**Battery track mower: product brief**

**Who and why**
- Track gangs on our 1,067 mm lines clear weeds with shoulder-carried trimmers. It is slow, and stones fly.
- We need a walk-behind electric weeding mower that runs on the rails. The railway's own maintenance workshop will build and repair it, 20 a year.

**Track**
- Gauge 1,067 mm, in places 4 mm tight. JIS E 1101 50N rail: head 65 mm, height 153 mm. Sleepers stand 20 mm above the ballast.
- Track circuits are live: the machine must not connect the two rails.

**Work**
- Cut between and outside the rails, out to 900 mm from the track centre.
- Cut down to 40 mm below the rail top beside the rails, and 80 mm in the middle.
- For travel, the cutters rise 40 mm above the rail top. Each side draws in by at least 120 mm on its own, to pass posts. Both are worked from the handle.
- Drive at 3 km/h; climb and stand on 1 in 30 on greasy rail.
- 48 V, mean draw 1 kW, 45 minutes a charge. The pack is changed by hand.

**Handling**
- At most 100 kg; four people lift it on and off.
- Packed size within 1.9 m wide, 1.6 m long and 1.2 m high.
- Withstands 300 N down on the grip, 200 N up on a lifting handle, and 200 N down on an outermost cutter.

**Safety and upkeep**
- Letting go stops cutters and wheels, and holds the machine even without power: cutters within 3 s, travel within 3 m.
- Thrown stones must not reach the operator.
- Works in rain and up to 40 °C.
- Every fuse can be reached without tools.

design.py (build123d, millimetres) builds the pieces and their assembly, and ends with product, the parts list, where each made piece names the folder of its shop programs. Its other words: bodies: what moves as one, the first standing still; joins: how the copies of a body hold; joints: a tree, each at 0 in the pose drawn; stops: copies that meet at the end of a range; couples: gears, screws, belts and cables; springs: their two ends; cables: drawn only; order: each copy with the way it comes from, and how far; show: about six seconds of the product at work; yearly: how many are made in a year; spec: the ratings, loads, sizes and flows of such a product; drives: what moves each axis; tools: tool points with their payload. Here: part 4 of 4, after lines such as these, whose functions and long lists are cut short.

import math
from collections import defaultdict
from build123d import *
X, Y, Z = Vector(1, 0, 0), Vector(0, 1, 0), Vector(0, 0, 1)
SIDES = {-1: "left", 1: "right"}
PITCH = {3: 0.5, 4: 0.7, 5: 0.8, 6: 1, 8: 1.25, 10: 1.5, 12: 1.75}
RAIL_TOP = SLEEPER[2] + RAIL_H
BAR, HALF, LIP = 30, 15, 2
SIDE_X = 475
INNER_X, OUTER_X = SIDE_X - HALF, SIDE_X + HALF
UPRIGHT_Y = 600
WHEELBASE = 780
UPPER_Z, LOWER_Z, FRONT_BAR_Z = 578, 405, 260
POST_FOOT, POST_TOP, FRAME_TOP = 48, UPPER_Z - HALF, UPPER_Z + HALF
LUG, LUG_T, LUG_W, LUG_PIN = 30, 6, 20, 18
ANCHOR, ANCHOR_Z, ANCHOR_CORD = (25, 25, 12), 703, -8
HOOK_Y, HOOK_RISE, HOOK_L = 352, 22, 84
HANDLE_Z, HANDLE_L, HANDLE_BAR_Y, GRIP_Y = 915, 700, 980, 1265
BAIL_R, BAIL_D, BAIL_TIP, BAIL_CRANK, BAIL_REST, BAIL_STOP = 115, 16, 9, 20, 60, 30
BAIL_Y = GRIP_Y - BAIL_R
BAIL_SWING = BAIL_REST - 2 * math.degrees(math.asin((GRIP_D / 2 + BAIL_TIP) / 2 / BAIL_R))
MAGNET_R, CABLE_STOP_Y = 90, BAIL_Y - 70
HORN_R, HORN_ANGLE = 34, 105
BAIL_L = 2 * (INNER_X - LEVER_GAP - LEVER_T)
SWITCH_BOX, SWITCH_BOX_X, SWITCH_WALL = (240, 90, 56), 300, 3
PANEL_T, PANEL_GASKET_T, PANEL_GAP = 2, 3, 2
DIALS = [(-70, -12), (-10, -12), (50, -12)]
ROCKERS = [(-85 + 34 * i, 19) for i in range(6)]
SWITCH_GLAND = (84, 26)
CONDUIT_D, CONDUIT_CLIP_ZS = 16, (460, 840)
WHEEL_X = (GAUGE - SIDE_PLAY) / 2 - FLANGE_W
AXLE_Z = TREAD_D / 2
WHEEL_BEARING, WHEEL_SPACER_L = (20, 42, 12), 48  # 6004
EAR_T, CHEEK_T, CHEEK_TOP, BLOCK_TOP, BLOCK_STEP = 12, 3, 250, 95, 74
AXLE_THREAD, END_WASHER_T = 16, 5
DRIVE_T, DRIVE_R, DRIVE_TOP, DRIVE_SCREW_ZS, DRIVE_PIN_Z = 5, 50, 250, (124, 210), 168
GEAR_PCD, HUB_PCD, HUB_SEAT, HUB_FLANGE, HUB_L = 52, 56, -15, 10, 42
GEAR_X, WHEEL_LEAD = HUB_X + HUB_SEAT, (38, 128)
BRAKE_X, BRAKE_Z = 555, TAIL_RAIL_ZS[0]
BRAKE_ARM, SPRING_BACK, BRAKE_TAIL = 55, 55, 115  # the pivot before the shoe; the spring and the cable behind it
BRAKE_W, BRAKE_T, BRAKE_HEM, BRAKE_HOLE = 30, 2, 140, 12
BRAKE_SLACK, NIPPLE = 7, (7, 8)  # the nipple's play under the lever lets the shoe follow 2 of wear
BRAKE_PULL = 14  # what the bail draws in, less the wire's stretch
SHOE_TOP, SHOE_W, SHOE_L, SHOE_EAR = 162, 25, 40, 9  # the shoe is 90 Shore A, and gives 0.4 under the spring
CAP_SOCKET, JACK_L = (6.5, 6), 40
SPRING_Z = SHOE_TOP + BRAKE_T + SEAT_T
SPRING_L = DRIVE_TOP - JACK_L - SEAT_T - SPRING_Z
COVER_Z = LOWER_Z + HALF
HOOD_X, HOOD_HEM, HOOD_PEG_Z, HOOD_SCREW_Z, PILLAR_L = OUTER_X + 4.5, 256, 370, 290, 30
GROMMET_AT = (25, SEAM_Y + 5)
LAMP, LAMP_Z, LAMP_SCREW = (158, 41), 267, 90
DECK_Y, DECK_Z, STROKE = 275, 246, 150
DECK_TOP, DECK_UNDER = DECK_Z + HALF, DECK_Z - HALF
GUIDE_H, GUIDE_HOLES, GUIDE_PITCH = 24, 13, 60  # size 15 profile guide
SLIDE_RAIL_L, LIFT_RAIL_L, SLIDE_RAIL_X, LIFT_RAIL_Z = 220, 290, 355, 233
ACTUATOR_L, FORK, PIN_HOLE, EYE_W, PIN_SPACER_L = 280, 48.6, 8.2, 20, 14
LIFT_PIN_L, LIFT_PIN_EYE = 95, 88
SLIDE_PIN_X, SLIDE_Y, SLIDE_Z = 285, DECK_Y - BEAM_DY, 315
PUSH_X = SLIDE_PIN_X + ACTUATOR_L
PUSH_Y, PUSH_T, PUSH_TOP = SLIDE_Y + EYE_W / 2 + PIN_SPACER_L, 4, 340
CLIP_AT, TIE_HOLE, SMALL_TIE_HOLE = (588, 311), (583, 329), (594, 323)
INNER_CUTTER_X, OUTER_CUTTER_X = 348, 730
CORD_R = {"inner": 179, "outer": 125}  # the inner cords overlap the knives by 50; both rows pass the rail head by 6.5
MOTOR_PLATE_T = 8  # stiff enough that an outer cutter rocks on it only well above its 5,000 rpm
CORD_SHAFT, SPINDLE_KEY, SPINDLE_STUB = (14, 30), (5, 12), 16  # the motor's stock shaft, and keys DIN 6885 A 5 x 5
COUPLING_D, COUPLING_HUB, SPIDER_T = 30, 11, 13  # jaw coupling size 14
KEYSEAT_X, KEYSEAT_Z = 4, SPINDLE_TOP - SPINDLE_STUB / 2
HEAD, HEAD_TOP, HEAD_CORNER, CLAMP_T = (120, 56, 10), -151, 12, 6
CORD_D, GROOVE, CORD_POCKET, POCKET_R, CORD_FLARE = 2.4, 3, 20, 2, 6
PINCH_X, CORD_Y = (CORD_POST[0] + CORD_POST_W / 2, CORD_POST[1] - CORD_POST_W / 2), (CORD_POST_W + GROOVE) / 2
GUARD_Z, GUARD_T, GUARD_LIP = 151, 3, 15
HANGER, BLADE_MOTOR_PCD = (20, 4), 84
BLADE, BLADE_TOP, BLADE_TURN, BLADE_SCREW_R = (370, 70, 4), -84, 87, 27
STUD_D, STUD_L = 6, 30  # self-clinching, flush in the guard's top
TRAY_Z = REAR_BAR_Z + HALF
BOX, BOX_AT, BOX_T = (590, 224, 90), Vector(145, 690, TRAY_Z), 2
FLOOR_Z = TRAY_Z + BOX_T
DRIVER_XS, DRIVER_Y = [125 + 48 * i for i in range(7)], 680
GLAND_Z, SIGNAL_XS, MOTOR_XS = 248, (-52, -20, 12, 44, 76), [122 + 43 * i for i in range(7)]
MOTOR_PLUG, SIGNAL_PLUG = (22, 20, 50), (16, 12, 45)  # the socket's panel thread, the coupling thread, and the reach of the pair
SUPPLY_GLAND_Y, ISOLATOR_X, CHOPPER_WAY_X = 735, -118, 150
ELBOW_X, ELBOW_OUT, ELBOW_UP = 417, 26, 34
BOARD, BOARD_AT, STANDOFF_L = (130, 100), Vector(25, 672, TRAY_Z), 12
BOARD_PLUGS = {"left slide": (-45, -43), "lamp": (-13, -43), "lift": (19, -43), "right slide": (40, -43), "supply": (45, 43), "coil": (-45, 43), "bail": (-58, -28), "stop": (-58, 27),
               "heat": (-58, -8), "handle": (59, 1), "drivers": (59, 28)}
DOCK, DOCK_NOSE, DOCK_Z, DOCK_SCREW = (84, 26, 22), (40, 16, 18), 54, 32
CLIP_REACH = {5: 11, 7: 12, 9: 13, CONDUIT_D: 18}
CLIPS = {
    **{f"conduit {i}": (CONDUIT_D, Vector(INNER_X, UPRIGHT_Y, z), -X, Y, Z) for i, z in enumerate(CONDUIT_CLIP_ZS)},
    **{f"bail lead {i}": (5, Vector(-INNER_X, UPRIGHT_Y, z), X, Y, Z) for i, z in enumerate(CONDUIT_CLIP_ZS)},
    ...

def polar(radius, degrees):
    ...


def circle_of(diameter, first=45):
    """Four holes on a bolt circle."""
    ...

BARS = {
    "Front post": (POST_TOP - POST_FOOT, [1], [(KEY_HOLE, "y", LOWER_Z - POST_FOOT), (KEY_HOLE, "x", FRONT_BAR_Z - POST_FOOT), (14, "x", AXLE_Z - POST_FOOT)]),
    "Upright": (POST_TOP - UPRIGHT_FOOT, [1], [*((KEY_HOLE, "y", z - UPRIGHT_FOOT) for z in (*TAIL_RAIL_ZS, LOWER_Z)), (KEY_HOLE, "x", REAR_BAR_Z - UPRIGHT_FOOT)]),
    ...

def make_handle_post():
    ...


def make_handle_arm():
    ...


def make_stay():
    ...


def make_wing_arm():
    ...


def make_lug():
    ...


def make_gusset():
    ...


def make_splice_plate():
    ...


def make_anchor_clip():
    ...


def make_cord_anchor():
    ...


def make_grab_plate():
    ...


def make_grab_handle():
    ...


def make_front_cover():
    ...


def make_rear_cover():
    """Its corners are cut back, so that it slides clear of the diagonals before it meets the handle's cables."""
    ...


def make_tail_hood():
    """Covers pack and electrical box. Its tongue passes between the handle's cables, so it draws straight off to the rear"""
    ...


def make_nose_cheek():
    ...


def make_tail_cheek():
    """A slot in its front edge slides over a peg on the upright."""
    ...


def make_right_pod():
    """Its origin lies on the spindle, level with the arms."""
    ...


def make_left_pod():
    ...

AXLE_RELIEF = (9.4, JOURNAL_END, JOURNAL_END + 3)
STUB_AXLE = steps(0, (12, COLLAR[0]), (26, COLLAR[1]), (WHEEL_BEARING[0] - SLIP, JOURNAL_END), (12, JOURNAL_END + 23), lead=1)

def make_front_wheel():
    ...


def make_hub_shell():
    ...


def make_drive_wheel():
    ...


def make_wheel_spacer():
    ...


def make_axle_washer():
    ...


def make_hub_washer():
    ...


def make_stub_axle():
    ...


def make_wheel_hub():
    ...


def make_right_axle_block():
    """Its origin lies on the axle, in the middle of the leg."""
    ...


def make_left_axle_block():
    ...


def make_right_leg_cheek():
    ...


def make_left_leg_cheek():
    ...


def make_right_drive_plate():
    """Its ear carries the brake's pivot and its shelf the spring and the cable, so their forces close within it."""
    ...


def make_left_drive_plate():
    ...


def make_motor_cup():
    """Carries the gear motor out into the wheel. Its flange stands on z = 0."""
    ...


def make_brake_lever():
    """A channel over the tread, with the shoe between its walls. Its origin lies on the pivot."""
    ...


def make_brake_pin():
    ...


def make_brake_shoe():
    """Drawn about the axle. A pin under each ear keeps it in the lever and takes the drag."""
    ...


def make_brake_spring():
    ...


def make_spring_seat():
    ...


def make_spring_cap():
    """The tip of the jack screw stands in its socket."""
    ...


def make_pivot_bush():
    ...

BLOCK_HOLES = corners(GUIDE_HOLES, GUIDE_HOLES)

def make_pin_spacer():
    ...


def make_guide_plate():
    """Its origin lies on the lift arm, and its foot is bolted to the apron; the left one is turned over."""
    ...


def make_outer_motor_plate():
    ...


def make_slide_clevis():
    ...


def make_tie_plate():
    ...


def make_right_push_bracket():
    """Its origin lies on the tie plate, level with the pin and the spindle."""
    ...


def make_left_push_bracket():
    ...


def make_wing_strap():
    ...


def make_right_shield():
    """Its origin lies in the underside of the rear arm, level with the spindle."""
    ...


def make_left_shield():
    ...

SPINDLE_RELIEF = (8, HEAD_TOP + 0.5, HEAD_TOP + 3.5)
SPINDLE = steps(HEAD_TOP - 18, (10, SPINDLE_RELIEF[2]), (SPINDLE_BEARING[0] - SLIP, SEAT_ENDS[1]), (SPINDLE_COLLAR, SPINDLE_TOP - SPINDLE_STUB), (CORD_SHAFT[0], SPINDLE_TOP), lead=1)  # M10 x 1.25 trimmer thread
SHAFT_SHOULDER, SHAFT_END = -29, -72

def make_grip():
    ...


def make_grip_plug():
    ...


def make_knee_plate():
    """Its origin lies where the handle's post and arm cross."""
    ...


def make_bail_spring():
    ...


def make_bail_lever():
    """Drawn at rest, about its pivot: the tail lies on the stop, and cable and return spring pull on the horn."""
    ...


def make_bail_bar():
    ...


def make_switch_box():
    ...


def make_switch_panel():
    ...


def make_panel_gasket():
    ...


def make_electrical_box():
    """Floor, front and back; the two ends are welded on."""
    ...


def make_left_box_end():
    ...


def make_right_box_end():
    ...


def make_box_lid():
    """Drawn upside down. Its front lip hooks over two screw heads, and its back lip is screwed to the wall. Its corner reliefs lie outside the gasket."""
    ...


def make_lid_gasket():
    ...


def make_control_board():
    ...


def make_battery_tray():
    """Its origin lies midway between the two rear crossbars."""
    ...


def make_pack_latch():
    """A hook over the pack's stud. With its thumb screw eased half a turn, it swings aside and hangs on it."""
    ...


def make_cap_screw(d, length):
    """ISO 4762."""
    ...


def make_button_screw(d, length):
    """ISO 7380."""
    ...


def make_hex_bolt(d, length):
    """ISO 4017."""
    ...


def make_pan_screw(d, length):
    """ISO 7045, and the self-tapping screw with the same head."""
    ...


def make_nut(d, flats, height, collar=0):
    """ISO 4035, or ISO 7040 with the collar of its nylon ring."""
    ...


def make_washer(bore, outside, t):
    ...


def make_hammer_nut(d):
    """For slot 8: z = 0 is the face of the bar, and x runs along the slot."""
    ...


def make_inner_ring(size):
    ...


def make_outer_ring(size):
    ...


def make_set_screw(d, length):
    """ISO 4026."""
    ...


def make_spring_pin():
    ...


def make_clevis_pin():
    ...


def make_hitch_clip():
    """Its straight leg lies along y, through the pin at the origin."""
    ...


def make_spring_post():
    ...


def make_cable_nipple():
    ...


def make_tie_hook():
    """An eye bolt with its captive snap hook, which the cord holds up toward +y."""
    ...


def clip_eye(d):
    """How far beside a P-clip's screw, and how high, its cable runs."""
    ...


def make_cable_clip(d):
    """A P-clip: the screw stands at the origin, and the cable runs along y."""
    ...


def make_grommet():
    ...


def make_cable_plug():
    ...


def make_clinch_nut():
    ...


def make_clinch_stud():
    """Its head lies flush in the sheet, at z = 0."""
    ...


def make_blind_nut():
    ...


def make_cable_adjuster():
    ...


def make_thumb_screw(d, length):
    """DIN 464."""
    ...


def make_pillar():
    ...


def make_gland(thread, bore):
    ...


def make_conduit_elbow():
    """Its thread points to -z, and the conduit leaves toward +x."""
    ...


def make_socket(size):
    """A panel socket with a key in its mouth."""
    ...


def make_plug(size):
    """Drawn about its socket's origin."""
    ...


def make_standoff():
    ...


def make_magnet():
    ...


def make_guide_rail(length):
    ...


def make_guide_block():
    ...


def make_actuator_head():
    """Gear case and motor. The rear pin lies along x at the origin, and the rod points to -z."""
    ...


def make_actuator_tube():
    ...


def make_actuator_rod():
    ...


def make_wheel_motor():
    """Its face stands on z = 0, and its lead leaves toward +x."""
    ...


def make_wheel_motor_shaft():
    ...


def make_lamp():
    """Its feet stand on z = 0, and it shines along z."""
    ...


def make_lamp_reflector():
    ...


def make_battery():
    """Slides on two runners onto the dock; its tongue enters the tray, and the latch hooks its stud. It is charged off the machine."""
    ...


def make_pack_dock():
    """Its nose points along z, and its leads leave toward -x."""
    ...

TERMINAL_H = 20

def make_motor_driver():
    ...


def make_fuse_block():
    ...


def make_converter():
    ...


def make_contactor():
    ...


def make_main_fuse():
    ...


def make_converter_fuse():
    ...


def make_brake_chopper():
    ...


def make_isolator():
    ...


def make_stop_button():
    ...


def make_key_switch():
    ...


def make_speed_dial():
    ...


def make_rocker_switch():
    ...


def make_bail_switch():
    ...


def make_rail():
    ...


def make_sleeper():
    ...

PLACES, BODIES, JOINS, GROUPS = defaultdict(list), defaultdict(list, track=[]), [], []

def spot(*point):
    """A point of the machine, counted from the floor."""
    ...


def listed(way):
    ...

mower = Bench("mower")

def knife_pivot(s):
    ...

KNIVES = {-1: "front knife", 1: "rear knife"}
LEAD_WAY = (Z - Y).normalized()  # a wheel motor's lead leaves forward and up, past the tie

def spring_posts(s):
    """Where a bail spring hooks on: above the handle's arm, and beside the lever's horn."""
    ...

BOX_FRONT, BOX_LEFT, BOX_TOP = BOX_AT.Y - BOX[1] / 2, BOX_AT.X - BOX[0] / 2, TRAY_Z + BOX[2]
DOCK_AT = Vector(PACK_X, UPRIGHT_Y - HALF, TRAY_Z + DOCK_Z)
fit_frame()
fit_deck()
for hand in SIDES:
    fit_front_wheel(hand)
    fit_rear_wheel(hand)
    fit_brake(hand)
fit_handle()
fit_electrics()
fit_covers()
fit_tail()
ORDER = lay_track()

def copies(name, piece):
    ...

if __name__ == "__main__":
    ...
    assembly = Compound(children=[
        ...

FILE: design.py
        *copies("Cable clip 7", make_cable_clip(7)),  # Cable clip 7
        *copies("Cable clip 9", make_cable_clip(9)),  # Cable clip 9
        *copies("Guide plate", make_guide_plate()),  # Guide plate
        *copies("Slide block", make_guide_block()),  # Slide block
        *copies("Lift block", make_guide_block()),  # Lift block
        *copies("Wing strap", make_wing_strap()),  # Wing strap
        *copies("Wing arm", make_wing_arm()),  # Wing arm
        *copies("Slide rail", make_guide_rail(SLIDE_RAIL_L)),  # Slide rail
        *copies("Tie plate", make_tie_plate()),  # Tie plate
        *copies("Left push bracket", make_left_push_bracket()),  # Left push bracket
        *copies("Outer motor plate", make_outer_motor_plate()),  # Outer motor plate
        *copies("Left shield", make_left_shield()),  # Left shield
        *copies("Slide clevis", make_slide_clevis()),  # Slide clevis
        *copies("Slide actuator head", make_actuator_head()),  # Slide actuator head
        *copies("Slide actuator tube", make_actuator_tube()),  # Slide actuator tube
        *copies("Slide actuator rod", make_actuator_rod()),  # Slide actuator rod
        *copies("Pin spacer", make_pin_spacer()),  # Pin spacer
        *copies("Right push bracket", make_right_push_bracket()),  # Right push bracket
        *copies("Right shield", make_right_shield()),  # Right shield
        *copies("Lift actuator head", make_actuator_head()),  # Lift actuator head
        *copies("Lift actuator tube", make_actuator_tube()),  # Lift actuator tube
        *copies("Lift actuator rod", make_actuator_rod()),  # Lift actuator rod
        *copies("Clevis pin", make_clevis_pin()),  # Clevis pin
        *copies("Hitch clip", make_hitch_clip()),  # Hitch clip
        *copies("Left axle block", make_left_axle_block()),  # Left axle block
        *copies("Left leg cheek", make_left_leg_cheek()),  # Left leg cheek
        *copies("Stub axle", make_stub_axle()),  # Stub axle
        *copies("Front wheel", make_front_wheel()),  # Front wheel
        *copies("Hub shell", make_hub_shell()),  # Hub shell
        *copies("Inner ring 6004", make_inner_ring(WHEEL_BEARING)),  # Inner ring 6004
        *copies("Outer ring 6004", make_outer_ring(WHEEL_BEARING)),  # Outer ring 6004
        *copies("Wheel spacer", make_wheel_spacer()),  # Wheel spacer
        *copies("Left drive plate", make_left_drive_plate()),  # Left drive plate
        *copies("Right drive plate", make_right_drive_plate()),  # Right drive plate
        *copies("Spring pin", make_spring_pin()),  # Spring pin
        *copies("Motor cup", make_motor_cup()),  # Motor cup
        *copies("Wheel motor", make_wheel_motor()),  # Wheel motor
        *copies("Wheel motor shaft", make_wheel_motor_shaft()),  # Wheel motor shaft
        *copies("Wheel hub", make_wheel_hub()),  # Wheel hub
        *copies("Drive wheel", make_drive_wheel()),  # Drive wheel
        *copies("Brake lever", make_brake_lever()),  # Brake lever
        *copies("Brake pin", make_brake_pin()),  # Brake pin
        *copies("Cable nipple", make_cable_nipple()),  # Cable nipple
        *copies("Brake shoe", make_brake_shoe()),  # Brake shoe
        *copies("Spring seat", make_spring_seat()),  # Spring seat
        *copies("Spring cap", make_spring_cap()),  # Spring cap
        *copies("Pivot bush", make_pivot_bush()),  # Pivot bush
        *copies("Brake spring", make_brake_spring()),  # Brake spring
        *copies("Right axle block", make_right_axle_block()),  # Right axle block
        *copies("Right leg cheek", make_right_leg_cheek()),  # Right leg cheek
        *copies("Handle post", make_handle_post()),  # Handle post
        *copies("Splice plate", make_splice_plate()),  # Splice plate
        *copies("Gusset", make_gusset()),  # Gusset
        *copies("Lug", make_lug()),  # Lug
        *copies("Tie hook", make_tie_hook()),  # Tie hook
        *copies("Stay", make_stay()),  # Stay
        *copies("Anchor clip", make_anchor_clip()),  # Anchor clip
        *copies("Cord anchor", make_cord_anchor()),  # Cord anchor
        *copies("Handle arm", make_handle_arm()),  # Handle arm
        *copies("Knee plate", make_knee_plate()),  # Knee plate
        *copies("Grip", make_grip()),  # Grip
        *copies("Grip plug", make_grip_plug()),  # Grip plug
        *copies("Bail bar", make_bail_bar()),  # Bail bar
        *copies("Cable adjuster", make_cable_adjuster()),  # Cable adjuster
        *copies("Bail lever", make_bail_lever()),  # Bail lever
        *copies("Bail spring", make_bail_spring()),  # Bail spring
        *copies("Spring post", make_spring_post()),  # Spring post
        *copies("Magnet", make_magnet()),  # Magnet
        *copies("Bail switch", make_bail_switch()),  # Bail switch
        *copies("Cable clip 16", make_cable_clip(16)),  # Cable clip 16
        *copies("Cable clip 5", make_cable_clip(5)),  # Cable clip 5
        *copies("Switch box", make_switch_box()),  # Switch box
        *copies("Conduit gland", make_gland(22, CONDUIT_D + 0.2)),  # Conduit gland
        *copies("Conduit elbow", make_conduit_elbow()),  # Conduit elbow
        *copies("Switch panel", make_switch_panel()),  # Switch panel
        *copies("Panel gasket", make_panel_gasket()),  # Panel gasket
        *copies("Stop button", make_stop_button()),  # Stop button
        *copies("Key switch", make_key_switch()),  # Key switch
        *copies("Speed dial", make_speed_dial()),  # Speed dial
        *copies("Jog switch", make_rocker_switch()),  # Jog switch
        *copies("Rocker switch", make_rocker_switch()),  # Rocker switch
        *copies("Electrical box", make_electrical_box()),  # Electrical box
        *copies("Left box end", make_left_box_end()),  # Left box end
        *copies("Right box end", make_right_box_end()),  # Right box end
        *copies("Standoff", make_standoff()),  # Standoff
        *copies("Gland", make_gland(16, 10)),  # Gland
        *copies("Motor socket", make_socket(MOTOR_PLUG)),  # Motor socket
        *copies("Motor plug", make_plug(MOTOR_PLUG)),  # Motor plug
        *copies("Signal socket", make_socket(SIGNAL_PLUG)),  # Signal socket
        *copies("Signal plug", make_plug(SIGNAL_PLUG)),  # Signal plug
        *copies("Twin gland", make_gland(16, 10)),  # Twin gland
        *copies("Isolator", make_isolator()),  # Isolator
        *copies("Motor driver", make_motor_driver()),  # Motor driver
        *copies("Fuse block", make_fuse_block()),  # Fuse block
        *copies("Converter", make_converter()),  # Converter
        *copies("Contactor", make_contactor()),  # Contactor
        *copies("Main fuse", make_main_fuse()),  # Main fuse
        *copies("Converter fuse", make_converter_fuse()),  # Converter fuse
        *copies("Brake chopper", make_brake_chopper()),  # Brake chopper
        *copies("Control board", make_control_board()),  # Control board
        *copies("Box lid", make_box_lid()),  # Box lid
        *copies("Lid gasket", make_lid_gasket()),  # Lid gasket
        *copies("Battery tray", make_battery_tray()),  # Battery tray
        *copies("Battery", make_battery()),  # Battery
        *copies("Pack dock", make_pack_dock()),  # Pack dock
        *copies("Pack latch", make_pack_latch()),  # Pack latch
        *copies("Lamp", make_lamp()),  # Lamp
        *copies("Lamp reflector", make_lamp_reflector()),  # Lamp reflector
        *copies("Grab plate", make_grab_plate()),  # Grab plate
        *copies("Grab handle", make_grab_handle()),  # Grab handle
        *copies("Left pod", make_left_pod()),  # Left pod
        *copies("Right pod", make_right_pod()),  # Right pod
        *copies("Rear cover", make_rear_cover()),  # Rear cover
        *copies("Tail hood", make_tail_hood()),  # Tail hood
        *copies("Tail cheek", make_tail_cheek()),  # Tail cheek
        *copies("Grommet", make_grommet()),  # Grommet
        *copies("Front cover", make_front_cover()),  # Front cover
        *copies("Nose cheek", make_nose_cheek()),  # Nose cheek
        *copies("Cable plug", make_cable_plug()),  # Cable plug
        *copies("Sleeper", make_sleeper()),  # Sleeper
        *copies("Rail", make_rail()),  # Rail
        *copies("Axle washer", make_axle_washer()),  # Axle washer
        *copies("Black screw M6x10", make_button_screw(6, 10)),  # Black screw M6x10
        *copies("Black screw M6x12", make_button_screw(6, 12)),  # Black screw M6x12
        *copies("Black screw M6x16", make_button_screw(6, 16)),  # Black screw M6x16
        *copies("Black screw M6x20", make_button_screw(6, 20)),  # Black screw M6x20
        *copies("Blind nut", make_blind_nut()),  # Blind nut
        *copies("Button screw M5x12", make_button_screw(5, 12)),  # Button screw M5x12
        *copies("Button screw M5x16", make_button_screw(5, 16)),  # Button screw M5x16
        *copies("Button screw M6x10", make_button_screw(6, 10)),  # Button screw M6x10
        *copies("Button screw M6x12", make_button_screw(6, 12)),  # Button screw M6x12
        *copies("Button screw M6x14", make_button_screw(6, 14)),  # Button screw M6x14
        *copies("Button screw M6x16", make_button_screw(6, 16)),  # Button screw M6x16
        *copies("Button screw M6x25", make_button_screw(6, 25)),  # Button screw M6x25
        *copies("Button screw M6x35", make_button_screw(6, 35)),  # Button screw M6x35
        *copies("Button screw M8x20", make_button_screw(8, 20)),  # Button screw M8x20
        *copies("Cap screw M4x10", make_cap_screw(4, 10)),  # Cap screw M4x10
        *copies("Cap screw M4x14", make_cap_screw(4, 14)),  # Cap screw M4x14
        *copies("Cap screw M4x16", make_cap_screw(4, 16)),  # Cap screw M4x16
        *copies("Cap screw M4x6", make_cap_screw(4, 6)),  # Cap screw M4x6
        *copies("Cap screw M4x8", make_cap_screw(4, 8)),  # Cap screw M4x8
        *copies("Cap screw M5x12", make_cap_screw(5, 12)),  # Cap screw M5x12
        *copies("Cap screw M5x25", make_cap_screw(5, 25)),  # Cap screw M5x25
        *copies("Cap screw M6x10", make_cap_screw(6, 10)),  # Cap screw M6x10
        *copies("Cap screw M6x30", make_cap_screw(6, 30)),  # Cap screw M6x30
        *copies("Cap screw M6x40", make_cap_screw(6, 40)),  # Cap screw M6x40
        *copies("Cap screw M6x45", make_cap_screw(6, 45)),  # Cap screw M6x45
        *copies("Cap screw M6x60", make_cap_screw(6, 60)),  # Cap screw M6x60
        *copies("Cap screw M6x65", make_cap_screw(6, 65)),  # Cap screw M6x65
        *copies("Cap screw M6x90", make_cap_screw(6, 90)),  # Cap screw M6x90

        *copies("Cap screw M8x50", make_cap_screw(8, 50)),  # Cap screw M8x50
        *copies("Cap screw M8x65", make_cap_screw(8, 65)),  # Cap screw M8x65
        *copies("Clinch nut", make_clinch_nut()),  # Clinch nut
        *copies("Clinch stud", make_clinch_stud()),  # Clinch stud
        *copies("Cover screw M5x8", make_button_screw(5, 8)),  # Cover screw M5x8
        *copies("Gland nut", make_nut(16, 22, 5)),  # Gland nut
        *copies("Hammer nut M4", make_hammer_nut(4)),  # Hammer nut M4
        *copies("Hammer nut M6", make_hammer_nut(6)),  # Hammer nut M6
        *copies("Heavy washer M6", make_washer(6.4, 17, 3)),  # Heavy washer M6
        *copies("Hex bolt M10x25", make_hex_bolt(10, 25)),  # Hex bolt M10x25
        *copies("Hex bolt M10x35", make_hex_bolt(10, 35)),  # Hex bolt M10x35
        *copies("Hex bolt M6x10", make_hex_bolt(6, 10)),  # Hex bolt M6x10
        *copies("Hex bolt M6x40", make_hex_bolt(6, JACK_L)),  # Hex bolt M6x40
        *copies("Hex bolt M8x16", make_hex_bolt(8, 16)),  # Hex bolt M8x16
        *copies("Hub washer", make_hub_washer()),  # Hub washer
        *copies("Lock nut M10", make_nut(10, 16, 8.4, 3)),  # Lock nut M10
        *copies("Lock nut M12", make_nut(12, 18, 10.8, 3.6)),  # Lock nut M12
        *copies("Lock nut M6", make_nut(6, 10, 5.2, 1.8)),  # Lock nut M6
        *copies("Lock nut M8", make_nut(8, 13, 6.8, 2.4)),  # Lock nut M8
        *copies("Lock ring M22", make_nut(22, 27, 5)),  # Lock ring M22
        *copies("Pan screw M3x6", make_pan_screw(3, 6)),  # Pan screw M3x6
        *copies("Pillar M6x30", make_pillar()),  # Pillar M6x30
        *copies("Sealing washer", make_washer(6.4, 14, 2)),  # Sealing washer
        *copies("Set screw M4x5", make_set_screw(4, 5)),  # Set screw M4x5
        *copies("Tapping screw 3.5x13", make_pan_screw(3.5, 13)),  # Tapping screw 3.5x13
        *copies("Thin nut M10", make_nut(10, 16, 5)),  # Thin nut M10
        *copies("Thumb screw M4x8", make_thumb_screw(4, 8)),  # Thumb screw M4x8
        *copies("Thumb screw M6x12", make_thumb_screw(6, 12)),  # Thumb screw M6x12
        *copies("Washer M6", make_washer(6.4, 12, 1.6)),  # Washer M6
        *copies("Wide washer M6", make_washer(6.6, 22, 2)),  # Wide washer M6
    ])


# ---------------------------------------------------------------- Pieces

PROFILE, SHEET, BILLET = "aluminium 6063-T6", "aluminium 5052-H32", "aluminium 6061-T6"
STEEL, SHAFT_STEEL, STAINLESS = "mild steel S235", "steel C45", "stainless steel 304"
BRIGHT, BLACK, GREEN, ZINC = "aluminium", "black paint", "#0c9a4c paint", "zinc steel"


def made(material, finish, *names, **more):
    return {name: {"folder": name.lower().replace(" ", "_"), "material": material, "finish": finish, **more} for name in names}


def bought(what, material, finish, grams, *threads, **more):
    return {"bought": what, "material": material, "finish": finish, "grams": grams, **({"threads": list(threads)} if threads else {}), **more}


def thread(male, d, start, end, where=(0, 0), pitch=None):
    return {"male": male, "d": d, "pitch": pitch or PITCH[d], "from": [*where, start], "to": [*where, end]}


def tapped(d, spots, start, end):
    return [thread(False, d, start, end, where) for where in spots]


ACTUATORS = {"Lift": (1000, 10), "Slide": (300, 20)}  # N, mm/s: one case with two gearings
CORD_MOTOR = "brushless motor 48 V 400 W, 5000 rpm, Hall sensors, 80 mm flange, keyed shaft 14 x 30"
BLADE_MOTOR = "brushless mower motor 48 V 800 W, 3000 rpm, Hall sensors, lip seal"
WHEEL_MOTOR = "brushless planetary gear motor 48 V 100 W, 20:1, back-drivable, 150 rpm, Hall sensors, wheel shaft 19 for 600 N radial"
LED_BAR = "LED lamp bar 24 V 18 W"
SLIDE_GUIDE, LIFT_GUIDE = (f"linear ball guide size 15, rail {length}, sealed blocks" for length in (SLIDE_RAIL_L, LIFT_RAIL_L))
PANEL_THREAD = thread(True, 22, 0, -14, pitch=1.5)
CONNECTORS = {"Motor": (MOTOR_PLUG, "three poles 35 A and five signal poles", 25), "Signal": (SIGNAL_PLUG, "M12, four poles 4 A", 12)}
BLOCK_THREADS = tapped(4, BLOCK_HOLES, GUIDE_H, GUIDE_H - 7)
SCREW_KINDS = {"Cap screw": ("ISO4762", "stainless steel"), "Button screw": ("ISO7380", "stainless steel"), "Cover screw": ("ISO7380", "blackened steel"), "Black screw": ("ISO7380", "blackened steel"),
               "Hex bolt": ("ISO4017", ZINC), "Pan screw": ("ISO7045", ZINC), "Tapping screw": ("TAPPING", "stainless steel"), "Lock nut": ("ISO7040", ZINC), "Washer": ("ISO7089", "stainless steel")}

PIECES = {
    **made(PROFILE, BRIGHT, *BARS, "Cover bracket", "Guard hanger"),
    **made(PROFILE, BLACK, "Grip"),
    **made(SHEET, GREEN, "Front cover", "Rear cover", "Tail hood", "Nose cheek", "Tail cheek"),
    **made(SHEET, BRIGHT, "Splice plate", "Anchor clip", "Flap strip", "Seam bracket", "Bridge plate", "Guide plate", "Inner motor plate", "Outer motor plate",
           "Tie plate", "Slide clevis", "Bail lever", "Switch panel", "Electrical box", "Left box end", "Right box end", "Box lid", "Battery tray", "Pack latch", "Knee plate"),
    **made(SHEET, BLACK, "Wing strap", "Guard", "Apron"),
    **made("PP", "black plastic", "Left shield", "Right shield", "Side screen"),  # they give way where they brush a rail
    **made(BILLET, BRIGHT, "Bridge post", "Pin spacer", "Spindle flange", "Grip plug", "Spring seat", "Spring cap", "Motor cup", "Long brace", "Short brace"),
    **made(BILLET, BLACK, "Spindle sleeve", "Cord head", "Cord clamp", "Cord anchor", "Hub shell"),
    **made(BILLET, "#c0281e paint", "Bail bar"),
    **made(STEEL, BLACK, "Gusset", "Left leg cheek", "Right leg cheek", "Brake lever", "Lift clevis", "Left push bracket",
           "Right push bracket", "Left axle block", "Right axle block", "Slinger"),
    **made("structural steel S355", BLACK, "Left drive plate", "Right drive plate", "Lift lug"),
    **made(STEEL, ZINC, "Lug", "Wheel spacer", "Bearing spacer"),
    **made(SHAFT_STEEL, ZINC, "Stub axle", "Spindle", "Wheel hub", "Blade hub", "Knife bush", "Axle washer", "Hub washer"),
    **made("wear steel 450 HB", BLACK, "Blade", "Knife"),
    **made(STAINLESS, "stainless steel", "Grab plate", "Grab handle", "Brake spring", "Bail spring"),
    **made("stainless steel 303", "stainless steel", "Pivot bush", "Brake pin"),
    **made("PA6", "#4a66b8 plastic", "Front wheel", "Drive wheel"),
    **made("PETG", "#f4f1dc paint", "Left pod", "Right pod"),
    **made("ASA", "dark grey paint", "Switch box"),
    **made("rubber EPDM", "black rubber", "Flap", "Tail flap"),
    **made("rubber NBR", "black rubber", "Brake shoe"),
    **made("foam", "black rubber", "Lid gasket", "Panel gasket"),
    **made("FR4", "green plastic", "Control board"),
    **made("PC", "clear", "Skirt"),
    **made(BILLET, BRIGHT, "Skirt spacer"),
    **{f"{kind} actuator {part}": bought(f"linear actuator 24 V 2 A, {force} N, {speed} mm/s, stroke {STROKE}, self-locking, with limit switches and manual override", "aluminium", finish, grams)
       for kind, (force, speed) in ACTUATORS.items() for part, finish, grams in (("head", "#4a4e46 paint", 520), ("tube", BRIGHT, 280), ("rod", BRIGHT, 120))},
    "Cord motor": bought(CORD_MOTOR, "aluminium", BLACK, 950),
    "Cord rotor": bought(CORD_MOTOR, "steel", "steel", 330),
    "Coupling hub": bought("hub of a jaw coupling size 14, 7.5 N m, bore 14 with keyway", "aluminium", BRIGHT, 19,
                           {"male": False, "d": 4, "pitch": PITCH[4], "from": [COUPLING_D / 2, 0, -COUPLING_HUB / 2], "to": [KEYSEAT_X + SPINDLE_KEY[0], 0, -COUPLING_HUB / 2]}),
    "Coupling spider": bought("spider of a jaw coupling size 14, 92 Shore A", "TPU", "#e0b020 plastic", 4),
    "Blade motor": bought(BLADE_MOTOR, "aluminium", BLACK, 2000, *tapped(6, circle_of(BLADE_MOTOR_PCD), 0, 14)),
    "Blade rotor": bought(BLADE_MOTOR, "steel", "steel", 900, thread(False, 10, SHAFT_END, SHAFT_END + 24)),
    "Wheel motor": bought(WHEEL_MOTOR, "aluminium", "dark grey paint", 1300, *tapped(5, circle_of(GEAR_PCD), 0, 12)),
    "Wheel motor shaft": bought(WHEEL_MOTOR, "steel", "steel", 400, thread(False, 8, HUB_SEAT - HUB_L + 1, HUB_SEAT - HUB_L + 25)),
    "Slide rail": bought(SLIDE_GUIDE, "steel", "steel", 275),
    "Slide block": bought(SLIDE_GUIDE, "steel", "steel", 150, *BLOCK_THREADS),
    "Lift rail": bought(LIFT_GUIDE, "steel", "steel", 350),
    "Lift block": bought(LIFT_GUIDE, "steel", "steel", 150, *BLOCK_THREADS),
    **{f"{ring} ring {size}": {"bought": f"BEARING {size}-2RS"} for ring in ("Inner", "Outer") for size in (6001, 6004)},
    "Lamp": bought(LED_BAR, "aluminium", BLACK, 240),
    "Lamp reflector": bought(LED_BAR, "aluminium", "#e8e6d0 paint", 30),
    "Battery": bought("lithium-ion battery pack 48 V 20 Ah 60 A with BMS protection, thermistor and keyed docking socket", "ABS", "dark grey plastic", 7000),
    "Pack dock": bought("the pack's docking connector, two poles, 60 V 75 A, sealed, floating contacts", "PA6", "black plastic", 70, *tapped(5, [(s * DOCK_SCREW, 0) for s in SIDES], 0, -13)),
    "Motor driver": bought("four-quadrant brushless motor driver 48 V 35 A peak with stall trip, Hall input, RS-485, quick-stop input and 24 V logic supply backed by its DC link", "aluminium", BLACK, 190),
    "Brake chopper": bought("brake chopper 56 V with its 2.2 ohm resistor, 3 kJ a stop, and a thermal cut-out that opens at 90 C, reset by hand", "aluminium", BRIGHT, 200),
    "Fuse block": bought("distribution block 58 V 100 A with blade fuses 40 A, 4 x 20 A, 15 A and 2 x 7.5 A, and a minus bar", "PA6", "black plastic", 260),
    "Converter": bought("isolated DC converter 48 V to 24 V 200 W", "aluminium", BRIGHT, 220),
    "Contactor": bought("DC contactor 100 A with precharge, coil 24 V 4 W", "PA6", "black plastic", 250),
    "Main fuse": bought("fuse holder with MIDI fuse 58 V 60 A", "PA6", "black plastic", 60),
    "Converter fuse": bought("fuse holder with blade fuse 58 V 7.5 A", "PA6", "black plastic", 20),
    "Isolator": bought("battery isolator switch 60 V 100 A", "PA6", "#c0281e plastic", 110, PANEL_THREAD),
    "Stop button": bought("latching emergency stop button 24 V 3 A, two break contacts, 22 mm, IP65", "PA6", "#c0281e plastic", 45, PANEL_THREAD),
    "Key switch": bought("key switch 24 V 3 A, 22 mm, IP65", "zinc", "chrome", 50, PANEL_THREAD),
    "Speed dial": bought("potentiometer 10k with centre detent, 22 mm, IP65", "PA6", "black plastic", 30, PANEL_THREAD),
    "Rocker switch": bought("sealed rocker switch IP67 24 V 6 A, on-off, snap-in 19 x 13 with panel seal", "PA6", "black plastic", 6),
    "Jog switch": bought("sealed rocker switch IP67 24 V 6 A, momentary on-off-on, snap-in 19 x 13 with panel seal", "PA6", "black plastic", 6),
    "Bail switch": bought("sealed reed switch 24 V 1 A, closes within 8 mm of its side and opens beyond 14", "PA6", "black plastic", 20),
    "Magnet": {"bought": "MAGNET 6x3"},
    "Gland": bought("cable gland M16 x 1.5, long thread, seals on 4 to 10", "PA6", "black plastic", 8, thread(True, 16, 0, -10, pitch=1.5)),
    "Twin gland": bought("cable gland M16 x 1.5, long thread, two-hole seal", "PA6", "black plastic", 8, thread(True, 16, 0, -10, pitch=1.5)),
    **{f"{kind} socket": bought(f"keyed panel socket IP67, {poles}", "PA6", "black plastic", grams, thread(True, panel, 0, -10, pitch=1.5), thread(True, coupling, 15, 3.5, pitch=1))
       for kind, ((panel, coupling, _), poles, grams) in CONNECTORS.items()},
    **{f"{kind} plug": bought(f"keyed cable plug IP67, {poles}", "PA6", "black plastic", grams, thread(False, coupling, 7, 15, pitch=1))
       for kind, ((_, coupling, _), poles, grams) in CONNECTORS.items()},
    "Gland nut": bought("gland lock nut M16 x 1.5", "PA6", "black plastic", 2, thread(False, 16, 0, 5, pitch=1.5)),
    "Conduit gland": bought("conduit gland M22 x 1.5", "PA6", "black plastic", 14, thread(True, 22, 0, -10, pitch=1.5)),
    "Conduit elbow": bought("90 degree conduit gland M22 x 1.5", "PA6", "black plastic", 22, thread(True, 22, 0, -10, pitch=1.5)),
    "Lock ring M22": bought("panel lock nut M22 x 1.5", "PA6", "black plastic", 2, thread(False, 22, 0, 5, pitch=1.5)),
    "Standoff": bought(f"blind self-clinching standoff M3x{STANDOFF_L}", STAINLESS, "stainless steel", 1, thread(False, 3, STANDOFF_L, STANDOFF_L - 6)),
    "Blind nut": bought("blind self-clinching nut M4", STAINLESS, "stainless steel", 1.6, thread(False, 4, -1.4, 5.7)),
    "Clinch nut": {"bought": "CLINCH M5"},
    "Clinch stud": {"bought": f"STUD M{STUD_D}x{STUD_L}", "finish": BLACK},  # its head is painted with the guard
    "Sealing washer": bought("sealing washer M6 with bonded EPDM ring", STAINLESS, "stainless steel", 1.5),
    "Cable plug": bought("sealed in-line connector, two poles, 4 A", "PA6", "black plastic", 8),
    "Grommet": bought("slit grommet 4 x 10 for 1.5 sheet", "rubber EPDM", "black rubber", 0.6),
    **{f"Cable clip {d}": bought(f"P-clip {d} mm for M6", "PA6", "white plastic" if d == CONDUIT_D else "black plastic", 2) for d in CLIP_REACH},
    "Cable adjuster": bought("Bowden cable adjuster M6 with lock nut", "steel", ZINC, 8, thread(True, 6, 0, -14)),
    "Tie hook": bought("eye bolt M6 with snap hook", "steel", "dark grey paint", 40, thread(True, 6, 0, -8)),
    "End cap": bought("end cap for 30 x 30 T-slot bar", "PA6", "black plastic", 3),
    "Corner bracket": bought("cast corner bracket with slot tabs, for 30 x 30 T-slot bar", "aluminium", BRIGHT, 16),
    "Large corner bracket": bought("cast corner bracket with slot tabs and four holes, legs 60, for 30 x 30 T-slot bar", "aluminium", BRIGHT, 55),
    "Blanking plug": bought("ribbed blanking plug for a 6 mm hole", "TPE", "black rubber", 0.3),
    "Key": bought("parallel key DIN 6885 A 6x6x32", "steel", "steel", 9),
    "Spindle key": bought("parallel key DIN 6885 A 5x5x12", "steel", "steel", 2),
    "Set screw M4x5": {"bought": "ISO4026 M4x5 with locking patch"},
    "Spring pin": bought("slotted spring pin ISO 8752 6x30", STAINLESS, "stainless steel", 4),
    "Clevis pin": bought(f"clevis pin 8 x {LIFT_PIN_L} with cross hole", STAINLESS, "stainless steel", 41),
    "Hitch clip": bought("R-clip 1.6 for an 8 mm pin", "spring steel", ZINC, 1.2, flexible=True),
    "Spring post": bought("grooved anchor post M6 for tension springs, with locking patch", STAINLESS, "stainless steel", 8, thread(True, 6, 0, -7)),
    "Cable nipple": bought("screw-on nipple for 1.5 mm brake cable", "steel", ZINC, 2),
    "Thumb screw M6x12": bought("knurled thumb screw DIN 464 M6x12 with locking patch", STAINLESS, "stainless steel", 28, thread(True, 6, 0, -12)),
    "Thumb screw M4x8": bought("knurled thumb screw DIN 464 M4x8 with locking patch", STAINLESS, "stainless steel", 8, thread(True, 4, 0, -8)),
    "Pillar M6x30": bought("hexagon spacer M6, 30 long, male and female, with locking patch", "steel", ZINC, 19, thread(True, 6, 0, -10), thread(False, 6, PILLAR_L, PILLAR_L - 14)),
    "Wide washer M6": bought("extra large washer ISO 7094 M6", STAINLESS, "stainless steel", 5.5),
    "Heavy washer M6": bought("heavy washer DIN 7349 M6", STAINLESS, "stainless steel", 4.6),
    "Thin nut M10": {"bought": "ISO4035 M10x1.25"},  # with this fine pitch it is sold as ISO 8675
    **{f"Hammer nut M{d}": bought(f"hammer nut M{d} for slot 8, with a spring leaf that keeps its place", "steel", ZINC, 3, thread(False, d, -0.5, -LIP - 4.5)) for d in (4, 6)},
    **{name: {"bought": f"{standard} {name.split()[-1]}" + " with locking patch" * (kind not in ("Tapping screw", "Lock nut", "Washer")), "finish": finish}
       for name in PLACES for kind, (standard, finish) in SCREW_KINDS.items() if name.startswith(kind)},
    "Rail": bought("railway rail JIS 50N", "steel", "#5c5838 paint", 85000, prop=True),
    "Sleeper": bought("wooden sleeper, the part above the ballast", "oak", "teak", 4800, prop=True),
}
PIECES["Stub axle"]["threads"] = [thread(True, 12, 0, AXLE_THREAD), thread(True, 12, AXLE_RELIEF[2], STUB_AXLE[-1][1])]
PIECES["Spindle"]["threads"] = [thread(True, 10, SPINDLE[0][1], SPINDLE_RELIEF[1], pitch=1.25)]
PIECES["Cord head"]["threads"] = [thread(False, 10, 0, HEAD[2], pitch=1.25)]
for hand, word in SIDES.items():
    PIECES[word.title() + " axle block"]["threads"] = [{"male": False, "d": 12, "pitch": PITCH[12], "from": [-hand * HALF, 0, 0], "to": [-hand * (HALF + EAR_T), 0, 0]}]


# ---------------------------------------------------------------- Axes and drives

def hinge(name, on, point, axis, **more):
    return {"name": name, "type": "hinge", "on": on, "moves": name, "at": spot(point), "axis": listed(axis), **more}


def slide(name, on, moves, point, axis, reach, **more):
    return {"name": name, "type": "slide", "on": on, "moves": moves, "at": spot(point), "axis": listed(axis), "range": reach, **more}


def actuated(name, kind, number):
    pair, (force, speed) = [f"{kind} actuator tube-{number}", f"{kind} actuator rod-{number}"], ACTUATORS[kind]
    STOPS.extend({"joint": name, "at": end, "between": pair} for end in (0, STROKE))  # its limit switches stop it just short of these
    DRIVES.append({"joint": name, "by": pair, "rated": force, "peak": 1.2 * force, "speed": speed, "brake": True})


JOINTS = [
    slide("travel", "track", "frame", (0, 0, 0), -Y, [-150, 500], lifts_off=True),
    slide("lift", "frame", "deck", (0, DECK_Y, UPPER_Z - ACTUATOR_L), -Z, [0, STROKE]),
    hinge("blade", "deck", (0, DECK_Y, GUARD_Z), Z),
    *(hinge(name, "blade", knife_pivot(end), Z, holds_by="load") for end, name in KNIVES.items()),  # thrown out by the blade's speed
    hinge("bail", "frame", (0, BAIL_Y, HANDLE_Z), -X, range=[0, round(BAIL_SWING, 1)]),  # its own two springs pull it back
]
STOPS = [{"joint": "bail", "at": 0, "between": ["Bail lever-1", "Pivot bush-2"]}, {"joint": "bail", "at": round(BAIL_SWING, 1), "between": ["Bail lever-1", "Grip-1"]}]
DRIVES = [{"joint": "blade", "by": ["Blade motor-1", "Blade rotor-1"], "rated": 2.5, "peak": 4.4, "speed": 18000}]
COUPLES, SPRINGS = [], []
actuated("lift", "Lift", 1)
for n, (hand, word) in enumerate(SIDES.items(), 1):
    JOINTS += [
        slide(word + " slide", "deck", word + " wing", (hand * PUSH_X, SLIDE_Y, SLIDE_Z), X * hand, [0, STROKE]),
        hinge(word + " inner cutter", "deck", (hand * INNER_CUTTER_X, DECK_Y, DECK_TOP), Z),
        hinge(word + " outer cutter", word + " wing", (hand * OUTER_CUTTER_X, DECK_Y, DECK_TOP), Z),
        hinge(word + " front wheel", "frame", (hand * WHEEL_X, 0, AXLE_Z), X),
        hinge(word + " rear wheel", "frame", (hand * WHEEL_X, WHEELBASE, AXLE_Z), X),
        hinge(word + " brake", "frame", (hand * BRAKE_X, WHEELBASE - BRAKE_ARM, BRAKE_Z), X),
    ]
    actuated(word + " slide", "Slide", n)
    DRIVES += [{"joint": f"{word} {row} cutter", "by": [f"Cord motor-{k}", f"Cord rotor-{k}"], "rated": 0.75, "peak": 1.5, "speed": speed} for row, k, speed in (("inner", 2 * n - 1, 25200), ("outer", 2 * n, 30000))]
    DRIVES.append({"joint": word + " rear wheel", "by": [f"Wheel motor-{n}", f"Wheel motor shaft-{n}"], "rated": 5.5, "peak": 11, "speed": 900})
    lifted = math.degrees((BRAKE_PULL - BRAKE_SLACK) / (BRAKE_ARM + BRAKE_TAIL))
    COUPLES.append({"follows": word + " brake", "drive": "bail", "ratio": round(lifted / BAIL_SWING, 4), "cable": True})
    SPRINGS.append({"copy": f"Bail spring-{n}", "from": ["frame", spot(spring_posts(hand)[0])], "to": ["bail", spot(spring_posts(hand)[1])]})
    heel = Vector(hand * BRAKE_X, WHEELBASE + SPRING_BACK, SPRING_Z)
    SPRINGS.append({"copy": f"Brake spring-{n}", "from": ["frame", spot(heel + Z * SPRING_L)], "to": [word + " brake", spot(heel)]})


# ---------------------------------------------------------------- Cables

CABLES = []


def cable(d, *route, finish="black rubber"):
    """A cable through points (x, y, z) or (x, y, z, heading). A body's name among them says what carries those after it."""
    body, points = "frame", []
    for item in route:
        if isinstance(item, str):
            body = item
        else:
            points.append((body, Vector(*item[:3]), item[3] if len(item) > 3 else None))
    legs = [(b[1] - a[1]).normalized() for a, b in zip(points, points[1:])]
    ways = [a + b if point[2] is None else point[2] for point, a, b in zip(points, legs[:1] + legs, legs + legs[-1:])]
    CABLES.append({"d": d, "finish": finish, "through": [[body, spot(point), listed(way.normalized())] for (body, point, _), way in zip(points, ways)]})


def motor_lead(number, d, *route):
    """From a driver to its socket, and on from the plug."""
    x = MOTOR_XS[number - 1]
    cable(d, (DRIVER_XS[number - 1], DRIVER_Y - 43, GLAND_Z, -Y), (x, BOX_FRONT + 10, GLAND_Z, -Y))
    cable(d, (x, BOX_FRONT - MOTOR_PLUG[2], GLAND_Z, -Y), *route)


def plug(name, way=Z):
    u, v = BOARD_PLUGS[name]
    return BOARD_AT.X + u, BOARD_AT.Y + v, TRAY_Z + STANDOFF_L + 1.6, way


def board_lead(name, socket, d, *route):
    """From the board to a socket, and on from the plug."""
    x = SIGNAL_XS[socket]
    cable(d, plug(name), (x, BOX_FRONT + 10, GLAND_Z, -Y))
    cable(d, (x, BOX_FRONT - SIGNAL_PLUG[2], GLAND_Z, -Y), *route)


def clipped(name, way, shift=(0, 0, 0)):
    """The two points at which a cable enters and leaves a P-clip."""
    d, seat, out, toward, _ = CLIPS[name]
    eye = seat + toward * clip_eye(d)[0] + out * clip_eye(d)[1] + Vector(shift)
    return (*(eye - way * 8), way), (*(eye + way * 8), way)


def wire_motors():
    """Each lead to the deck hangs in a loop over the apron's shelf, from its plug or a clip on the frame to a clip on the deck."""
    lead_z, clip_y, clip_z = DECK_TOP + MOTOR_PLATE_T + 50, PUSH_Y + PUSH_T + clip_eye(7)[1], CLIP_AT[1] - clip_eye(7)[0]
    bundle = {number: [point for i in range(2) for point in clipped(f"bundle {i}", -X, (0, *polar(4.1, turn)))] for number, turn in ((1, 210), (2, 90), (3, -30))}
    across = {1: [(107, 503, 228), (77, 522, 204), *bundle[1], (-235, 566, 170), (-305, 558, 166, -X)],
              2: [(150, 503, 230), (117, 526, 212), *bundle[2], (-250, 550, 245), "deck", (-380, 490, 345, -X)],
              3: [(193, 503, 226), (157, 535, 198), *bundle[3], (-215, 574, 192), (-250, 525, 176, -Y), (-205, 450, 196), (-182, 390, 262)],
              5: [(291, 492, 215), (258, 455, 178), (196, 425, 222), (182, 380, 264)],
              6: [(355, 476, 250, X - Y)],
              7: [(374, 502, 221, -Z), (354, 535, 183)]}
    for s, wheel, outer, inner in ((-1, 1, 2, 3), (1, 7, 6, 5)):
        side, x = SIDES[s], s * (GEAR_X - WHEEL_LEAD[1])
        motor_lead(wheel, 7, *across[wheel], *clipped(side + " wheel lead", Y), (*(Vector(x, WHEELBASE, AXLE_Z) + LEAD_WAY * WHEEL_LEAD[0]), -LEAD_WAY))
        motor_lead(inner, 7, *across[inner][:-2], "deck", *across[inner][-2:], *clipped(side + " inner lead", -Y), (s * 215, 285, 300), (s * (INNER_CUTTER_X - 44), DECK_Y, lead_z, X * s))
        bows = [(s * 578, 425, 316, -Y), side + " wing", (s * 506, 292, 302, -Y)]  # 385 free between the clips, all outside the lift arm: still slack with the wing out
        motor_lead(outer, 7, *across[outer], "deck", *clipped(side + " loop", X * s), *bows,
                   (s * 570, clip_y, clip_z, X * s), (s * 600, clip_y, clip_z, X * s), (s * (OUTER_CUTTER_X - 44), DECK_Y, lead_z, X * s))
    slack = [(251, 485, 232), (227, 455, 183), (184, 443, 168), "deck", (142, 432, 190), (126, 404, 246)]  # 330 free from plug to clip: still slack with the deck down
    motor_lead(4, 9, *slack, *clipped("blade lead", -Y), (122, 280, 235), (58, DECK_Y, GUARD_Z + 45, -X))
    lead_x, lead_z = SLIDE_PIN_X + 30, SLIDE_Z + 48
    loop = {s: [(s * 30, 470, 180), "deck", (s * 55, 420, 215), (s * 80, 380, 263), *clipped(side + " slide lead", -Y), (s * 125, 295, 330)] for s, side in SIDES.items()}
    board_lead("left slide", 1, 4, *loop[-1], (-285, 272, lead_z), (-lead_x, SLIDE_Y + 24, lead_z, -Y))
    board_lead("right slide", 4, 4, *loop[1], (215, 200, 350), (280, 148, lead_z, X), (lead_x, SLIDE_Y - 24, lead_z, Y))
    board_lead("lift", 3, 4, (40, 490, 305), (28, 380, 355), (*GROMMET_AT, COVER_Z - 10, Z), (*GROMMET_AT, COVER_Z + 40, Z), (36, DECK_Y + 48, UPPER_Z - 45, Z), (24, DECK_Y + 48, UPPER_Z - 30, -X))
    board_lead("lamp", 2, 4, (0, 490, 310), *clipped("lamp lead", -Y), (-90, 120, 400, -Y), (-20, 0, 350), (0, -35, LAMP_Z + LAMP[1] / 2, -Z))


def wire_box():
    red, z = "#c0281e rubber", FLOOR_Z + TERMINAL_H
    back = BOX_FRONT + BOX[1]
    for dz, finish, onward in ((2.4, red, [(ISOLATOR_X, back - 34, GLAND_Z, Y)]), (-2.4, "black rubber", [(-70, 724, 266), (60, 735, 272), (118, 760, FLOOR_Z + 32, -Z)])):
        lead, aisle = DOCK_AT + Vector(DOCK[0] / 2, -DOCK[2] / 2, dz), BOX_LEFT - 54
        cable(4.8, (*lead, X), (*(lead + X * 60), X), (aisle, UPRIGHT_Y, lead.Z, Y), (aisle, SUPPLY_GLAND_Y - 28, GLAND_Z + dz, Y),
              (BOX_LEFT - 26, SUPPLY_GLAND_Y, GLAND_Z + dz, X), (BOX_LEFT + 11, SUPPLY_GLAND_Y, GLAND_Z + dz, X), *onward, finish=finish)
        way = CHOPPER_WAY_X - dz
        cable(3.5, (-106, 690 + dz, FLOOR_Z + 28, Z), (-80, 700 + dz, 268), (60, 750 + dz, 281), (way - 20, 778 + dz, 270), (way, 793, z + 17, -Z), (way, 776, z, -Y), finish=finish)  # chopper to its fuse
    cable(3, plug("heat"), (-70, 657, 262, -X), (-106, 650, FLOOR_Z + 28, -Z))  # the chopper's thermal cut-out
    cable(4.8, (ISOLATOR_X + 9.5, back - 27, GLAND_Z, X), (-91, 755, GLAND_Z, -Y), (-93, 690, 242), (-108, 622, 236, -Y), (-92, 600, 226, X), (-75, 631, z, Y), finish=red)  # isolator to fuse
    cable(4.8, (-75, 699, z, Y), (-70, 733, z, Y), finish=red)  # fuse to contactor
    cable(4.8, (-40, 733, z, -Y), (-40, 718, 240, Z), (0, 745, 258, X), (95, 768, 258), (128, 764, FLOOR_Z + 32, -Z), finish=red)  # contactor to fuse block
    cable(2.5, (-80, 699, z - 3, Y), (-104, 716, z - 3, -X), (-127.5, 743, z, Y), finish=red)  # fuse to converter fuse
    cable(2.5, (-112.5, 743, z, -Y), (-98, 724, 234), (-55, 710, 246), (5, 712, 245), (19, 730, z, Y), finish=red)  # on to the converter
    cable(2.5, (25, 730, z, -Y), (32, 722, 238), (85, 742, 248), (112, 754, FLOOR_Z + 32, -Z))  # converter to the minus bar
    cable(4, (62, 730, z, -Y), (55, 718, 238), (62, 712, 250), plug("supply", -Z))
    cable(3, plug("coil"), (-22, 720, 262), (-38, 742, 280), (-55, 762, FLOOR_Z + 58, -Z))
    cable(3, plug("drivers"), (86, 698, 255), (100, 692, 274), (DRIVER_XS[0] - 11, DRIVER_Y, FLOOR_Z + 55, -Z))
    for x in DRIVER_XS:
        cable(3.5, (x - 3, 744, z, -Y), (x - 3, DRIVER_Y + 43, z, -Y), finish=red)
        cable(3.5, (x + 3, 744, z, -Y), (x + 3, DRIVER_Y + 43, z, -Y))
    for a, b in zip(DRIVER_XS, DRIVER_XS[1:]):
        cable(3, (a + 11, DRIVER_Y, FLOOR_Z + 55, Z), ((a + b) / 2, DRIVER_Y, FLOOR_Z + 68, X), (b - 11, DRIVER_Y, FLOOR_Z + 55, -Z))

def wire_handle():
    x, y = clipped("conduit 0", Z)[0][:2]
    floor = HANDLE_Z + HALF
    gx, gy, gz = SWITCH_BOX_X + SWITCH_GLAND[0], HANDLE_BAR_Y - SWITCH_BOX[1] / 2, floor + SWITCH_GLAND[1]
    mouth = Vector(ELBOW_X, BOX_FRONT - ELBOW_OUT, GLAND_Z + ELBOW_UP)
    cable(CONDUIT_D, (*(mouth - Z * 20), Z), (*(mouth + Z * 10), Z), (x, y, COVER_Z - 2, Z), (x, y, CONDUIT_CLIP_ZS[0] + 10, Z), (x - 4, y + 8, 660, Z),
          (x, y, CONDUIT_CLIP_ZS[1] - 10, Z), (x, y, CONDUIT_CLIP_ZS[1] + 7, Z), (x, y + 52, HANDLE_Z - CLIP_REACH[CONDUIT_D], Y), *clipped("conduit 2", Y), (gx, gy - 27, gz, Y), (gx, gy - 5, gz, Y))
    cable(6, (ELBOW_X + 3, BOX_FRONT - 10, GLAND_Z, Y), (ELBOW_X + 3, BOX_FRONT + 11, GLAND_Z, Y), (388, 622, 268, -X), (130, 622, 268, -X), (88, 655, 255), plug("handle", -Z))
    cable(4, (ELBOW_X - 4, BOX_FRONT - 10, GLAND_Z, Y), (ELBOW_X - 4, BOX_FRONT + 11, GLAND_Z, Y), (390, 610, 268, -X), (40, 612, 276, -X), (-28, 680, 250), plug("stop", -Z))
    under = floor + SWITCH_BOX[2] + PANEL_GAP + PANEL_T
    for i, (u, v) in enumerate(DIALS):
        cable(2, (gx - 5 + 3 * i, gy - 5, gz - 4, Y), (gx - 5 + 3 * i, gy + 12, gz - 4, Y), (gx - 14, gy + 24 + 3 * i, floor + 12), (SWITCH_BOX_X + u + 10, HANDLE_BAR_Y + v, floor + 10, -X), (SWITCH_BOX_X + u, HANDLE_BAR_Y + v, under - 34, Z))
    for i, (u, v) in enumerate(ROCKERS):
        start, end = gx - 5.5 + 2.2 * i, SWITCH_BOX_X + u
        cable(2, (start, gy - 5, gz, Y), (start, gy + 35, gz, Y), (min(end + 14, start), HANDLE_BAR_Y + v - 8, floor + 24), (end, HANDLE_BAR_Y + v, under - 17.1, Z))
    reed, wall = (SIDE_X + 9, BAIL_Y + MAGNET_R - 12, floor + 9), SWITCH_BOX_X + SWITCH_BOX[0] / 2
    board_lead("bail", 0, 5, (-100, 505, 275, -X), (-380, 556, 365), (-455, 610, COVER_Z - 10, Z), *clipped("bail lead 0", Z), (-455, 623, 745, Z), *clipped("bail lead 1", Z),
               (-453, 625, floor - 6, Z), (-464, 650, floor + 16), *clipped("bail lead 2", Y), *clipped("left reed", Y), (-reed[0], *reed[1:], Y))
    button = Vector(SWITCH_BOX_X + DIALS[0][0], HANDLE_BAR_Y + DIALS[0][1] + 6, under - 34)
    cable(5, (*reed, -Y), *clipped("right reed", -Y), (wall + 27, HANDLE_BAR_Y, gz, -X), (wall - 12, HANDLE_BAR_Y, gz, -X), (wall - 60, HANDLE_BAR_Y + 3, floor + 14, -X),
          (button.X + 18, button.Y + 3, floor + 8, -X), (*button, Z))
    for s, side in SIDES.items():
        stop, foot = s * (INNER_X - LUG_PIN), (s * BRAKE_X, WHEELBASE + BRAKE_TAIL)
        crank = Vector(s * BAIL_L / 2, BAIL_Y, HANDLE_Z) + Vector(0, *polar(BAIL_CRANK, HORN_ANGLE))
        casing = [(stop, CABLE_STOP_Y - LUG_T - 6, HANDLE_Z, -Y), (stop, CABLE_STOP_Y - 24, HANDLE_Z, -Y), (s * 452, HANDLE_BAR_Y + 10, 886), *clipped(side + " arm casing", -Y),
                  (s * 486, 690, 855), (s * 486, 626, 760), *clipped(side + " casing", -Z), (s * 486, 626, 640, -Z), (s * 482, 630, 510, -Z),
                  (s * 503, 715, 408), (s * 524, 825, 345), (*foot, DRIVE_TOP + 30, -Z), (*foot, DRIVE_TOP + 6, -Z)]
        cable(5, *casing)
        cable(1.5, "bail", (*crank, -X * s), tuple(crank - Vector(7 * s, 7, 1)), "frame", (stop, CABLE_STOP_Y + 12, HANDLE_Z, -Y),
              *casing, side + " brake", (*foot, SHOE_TOP + BRAKE_T, -Z), (*foot, SHOE_TOP - BRAKE_SLACK - NIPPLE[1], -Z), finish="stainless steel")
        reach, rise = polar(HOOK_L, HOOK_RISE)
        eye_y, eye_z = UPRIGHT_Y - HALF - 2 - ANCHOR[2] / 2, ANCHOR_Z + ANCHOR_CORD
        cable(3, (s * SIDE_X, HOOK_Y + reach, FRAME_TOP + 12 + rise), (s * (OUTER_X + 7), eye_y - 14, eye_z - 6, Vector(0, reach, rise)), (s * (OUTER_X - 2), eye_y, eye_z, -X * s), (s * (INNER_X + 3), eye_y, eye_z, -X * s))


def thread_cords():
    for number, place in enumerate(PLACES["Cord head"], 1):
        body = next(name for name, members in BODIES.items() if f"Cord head-{number}" in members)
        reach, half, nose = CORD_R[body.split()[1]], CORD_Y, PINCH_X[0]
        leg = [(nose, half, 0), (HEAD[0] / 2, half, 0), (*polar(reach, 10), 25)]
        hairpin = [(u, -v, 180 - heading) for u, v, heading in leg[::-1]] + [(nose - half, 0, 90)] + leg
        for turn in (0, 180):
            end = Plane(Pos(0, 0, CORD_D / 2 - RAIL_TOP) * place * Rot(0, 0, turn))
            cable(CORD_D, body, *((*end.from_local_coords((u, v)), end.x_dir.rotate(Axis.Z, heading)) for u, v, heading in hairpin), finish="dark grey plastic")


wire_motors()
wire_box()
wire_handle()
thread_cords()

CUTTERS = ["blade", *(f"{word} {row} cutter" for word in SIDES.values() for row in ("inner", "outer"))]
RUN = 450
ROLLING = {"travel": RUN, **{f"{word} {end} wheel": round(math.degrees(RUN / AXLE_Z)) for word in SIDES.values() for end in ("front", "rear")}}

product = {
    "name": "Electric rail-track mower",
    "yearly": 20,
    "pieces": PIECES,
    "bodies": dict(BODIES),
    "joins": JOINS,
    "joints": JOINTS,
    "stops": STOPS,
    "couples": COUPLES,
    "springs": SPRINGS,
    "drives": DRIVES,
    "tools": [{"on": "Blade-1", "at": spot(0, DECK_Y, GUARD_Z + BLADE_TOP), "payload_kg": 0},
              *({"on": f"Cord head-{2 * n}", "at": spot(s * OUTER_CUTTER_X, DECK_Y, DECK_TOP + HEAD_TOP), "payload_kg": 0} for n, s in enumerate(SIDES, 1))],
    # 48 V, 60 A: pack > dock > isolator > 60 A fuse > contactor > fuse block > seven drivers, which the controller holds to 50 A
    #   together; 6 mm2 silicone wire, minus back to the dock. The brake chopper has a 15 A fuse in the block, behind the contactor.
    # 24 V, 8 A: 60 A fuse > 7.5 A fuse > converter > control board (10 A fuse) > three actuators (2 A each), and three blade
    #   fuses: 2 A for the lamp (0.75 A), 1 A for the stop channels (0.25 A), 2 A for the drivers' logic (0.4 A) and the regulator.
    #   The logic rail never leaves the box, and a diode and 2,200 uF carry it while another fuse blows.
    # 5 V, 1 A: regulator on the board > microcontroller, RS-485 transceiver, speed dial, and 5 mA through each jog switch and rocker.
    # Drivers 1 to 7: left wheel, left outer, left inner, blade, right inner, right outer, right wheel. Each reaches its motor by a
    #   plug and one cable of three phases and five Hall cores; peak 5 A for a wheel, 20 A for a cord head, 35 A for the blade. A jammed
    #   cutter trips its driver, and blows no fuse.
    # Board: three H-bridges > slide and lift actuators, MOSFET > lamp, RS-485, logic supply and quick stop > drivers, 17 cores in the
    #   conduit > switch box.
    # Stop channel 1: 24 V > key > stop button > the actuators' relay, and on by the left bail switch > the chopper's thermal
    #   cut-out > contactor coil.
    # Stop channel 2: key > the stop button's second contact > right bail switch > the drivers' quick-stop inputs.
    #   Either stops cutters and wheels; key and stop button cut all ten drives. Minus lies between the channels in each plug, so a short
    #   blows the 1 A fuse alone. The drivers stay awake and brake the cutters' 1.1 kJ into the chopper in 2 s; the springs apply the shoes.
    #   Deck and wings can be jogged with the brakes on. Without power the wheel motors run free, and a hex key winds the deck up.
    #   Nothing is bonded to the frame, and the wheels insulate the rails.
    # The controller reads both channels, and starts nothing until it has seen both open. After every stop the cutters need their
    #   rocker switched on anew, and the wheels a press on the travel switch; the dial only sets their speed.
    # The 50 A limit, the inner heads' 4,200 rpm and these start rules are the firmware's, which is not part of this design
    "cables": CABLES,
    "order": ORDER,
    "show": [
        {"move": {"bail": round(BAIL_SWING, 1)}, "seconds": 0.5},
        {"move": {"lift": STROKE, "front knife": 180, "rear knife": 180, **dict.fromkeys(CUTTERS, -720)}, "seconds": 1.2},
        {"move": {**ROLLING, "left slide": STROKE, "right slide": STROKE, **dict.fromkeys(CUTTERS, -3600)}, "seconds": 3, "steady": True},
        {"move": {"lift": 0, "left slide": 0, "right slide": 0, **dict.fromkeys(CUTTERS, -4320)}, "seconds": 1.2},
        {"move": {"bail": 0}, "seconds": 0.4},
    ],
    "spec": {
        "grams": 80000,
        "volts": 48,
        "watts": 1000,  # the mean draw in grass; the motors are rated at 2,600 together
        "run_hours": 0.75,
        "loads": [{"on": "Grip-1", "newtons": 300, "way": [0, 0, -1]}, {"on": "Grab handle-1", "newtons": 200, "way": [0, 0, 1]},
                  {"on": "Outer motor plate-2", "newtons": 200, "way": [0, 0, -1]}],  # a lean on the handle, a quarter of the mass, a hand on a pod
    },
}
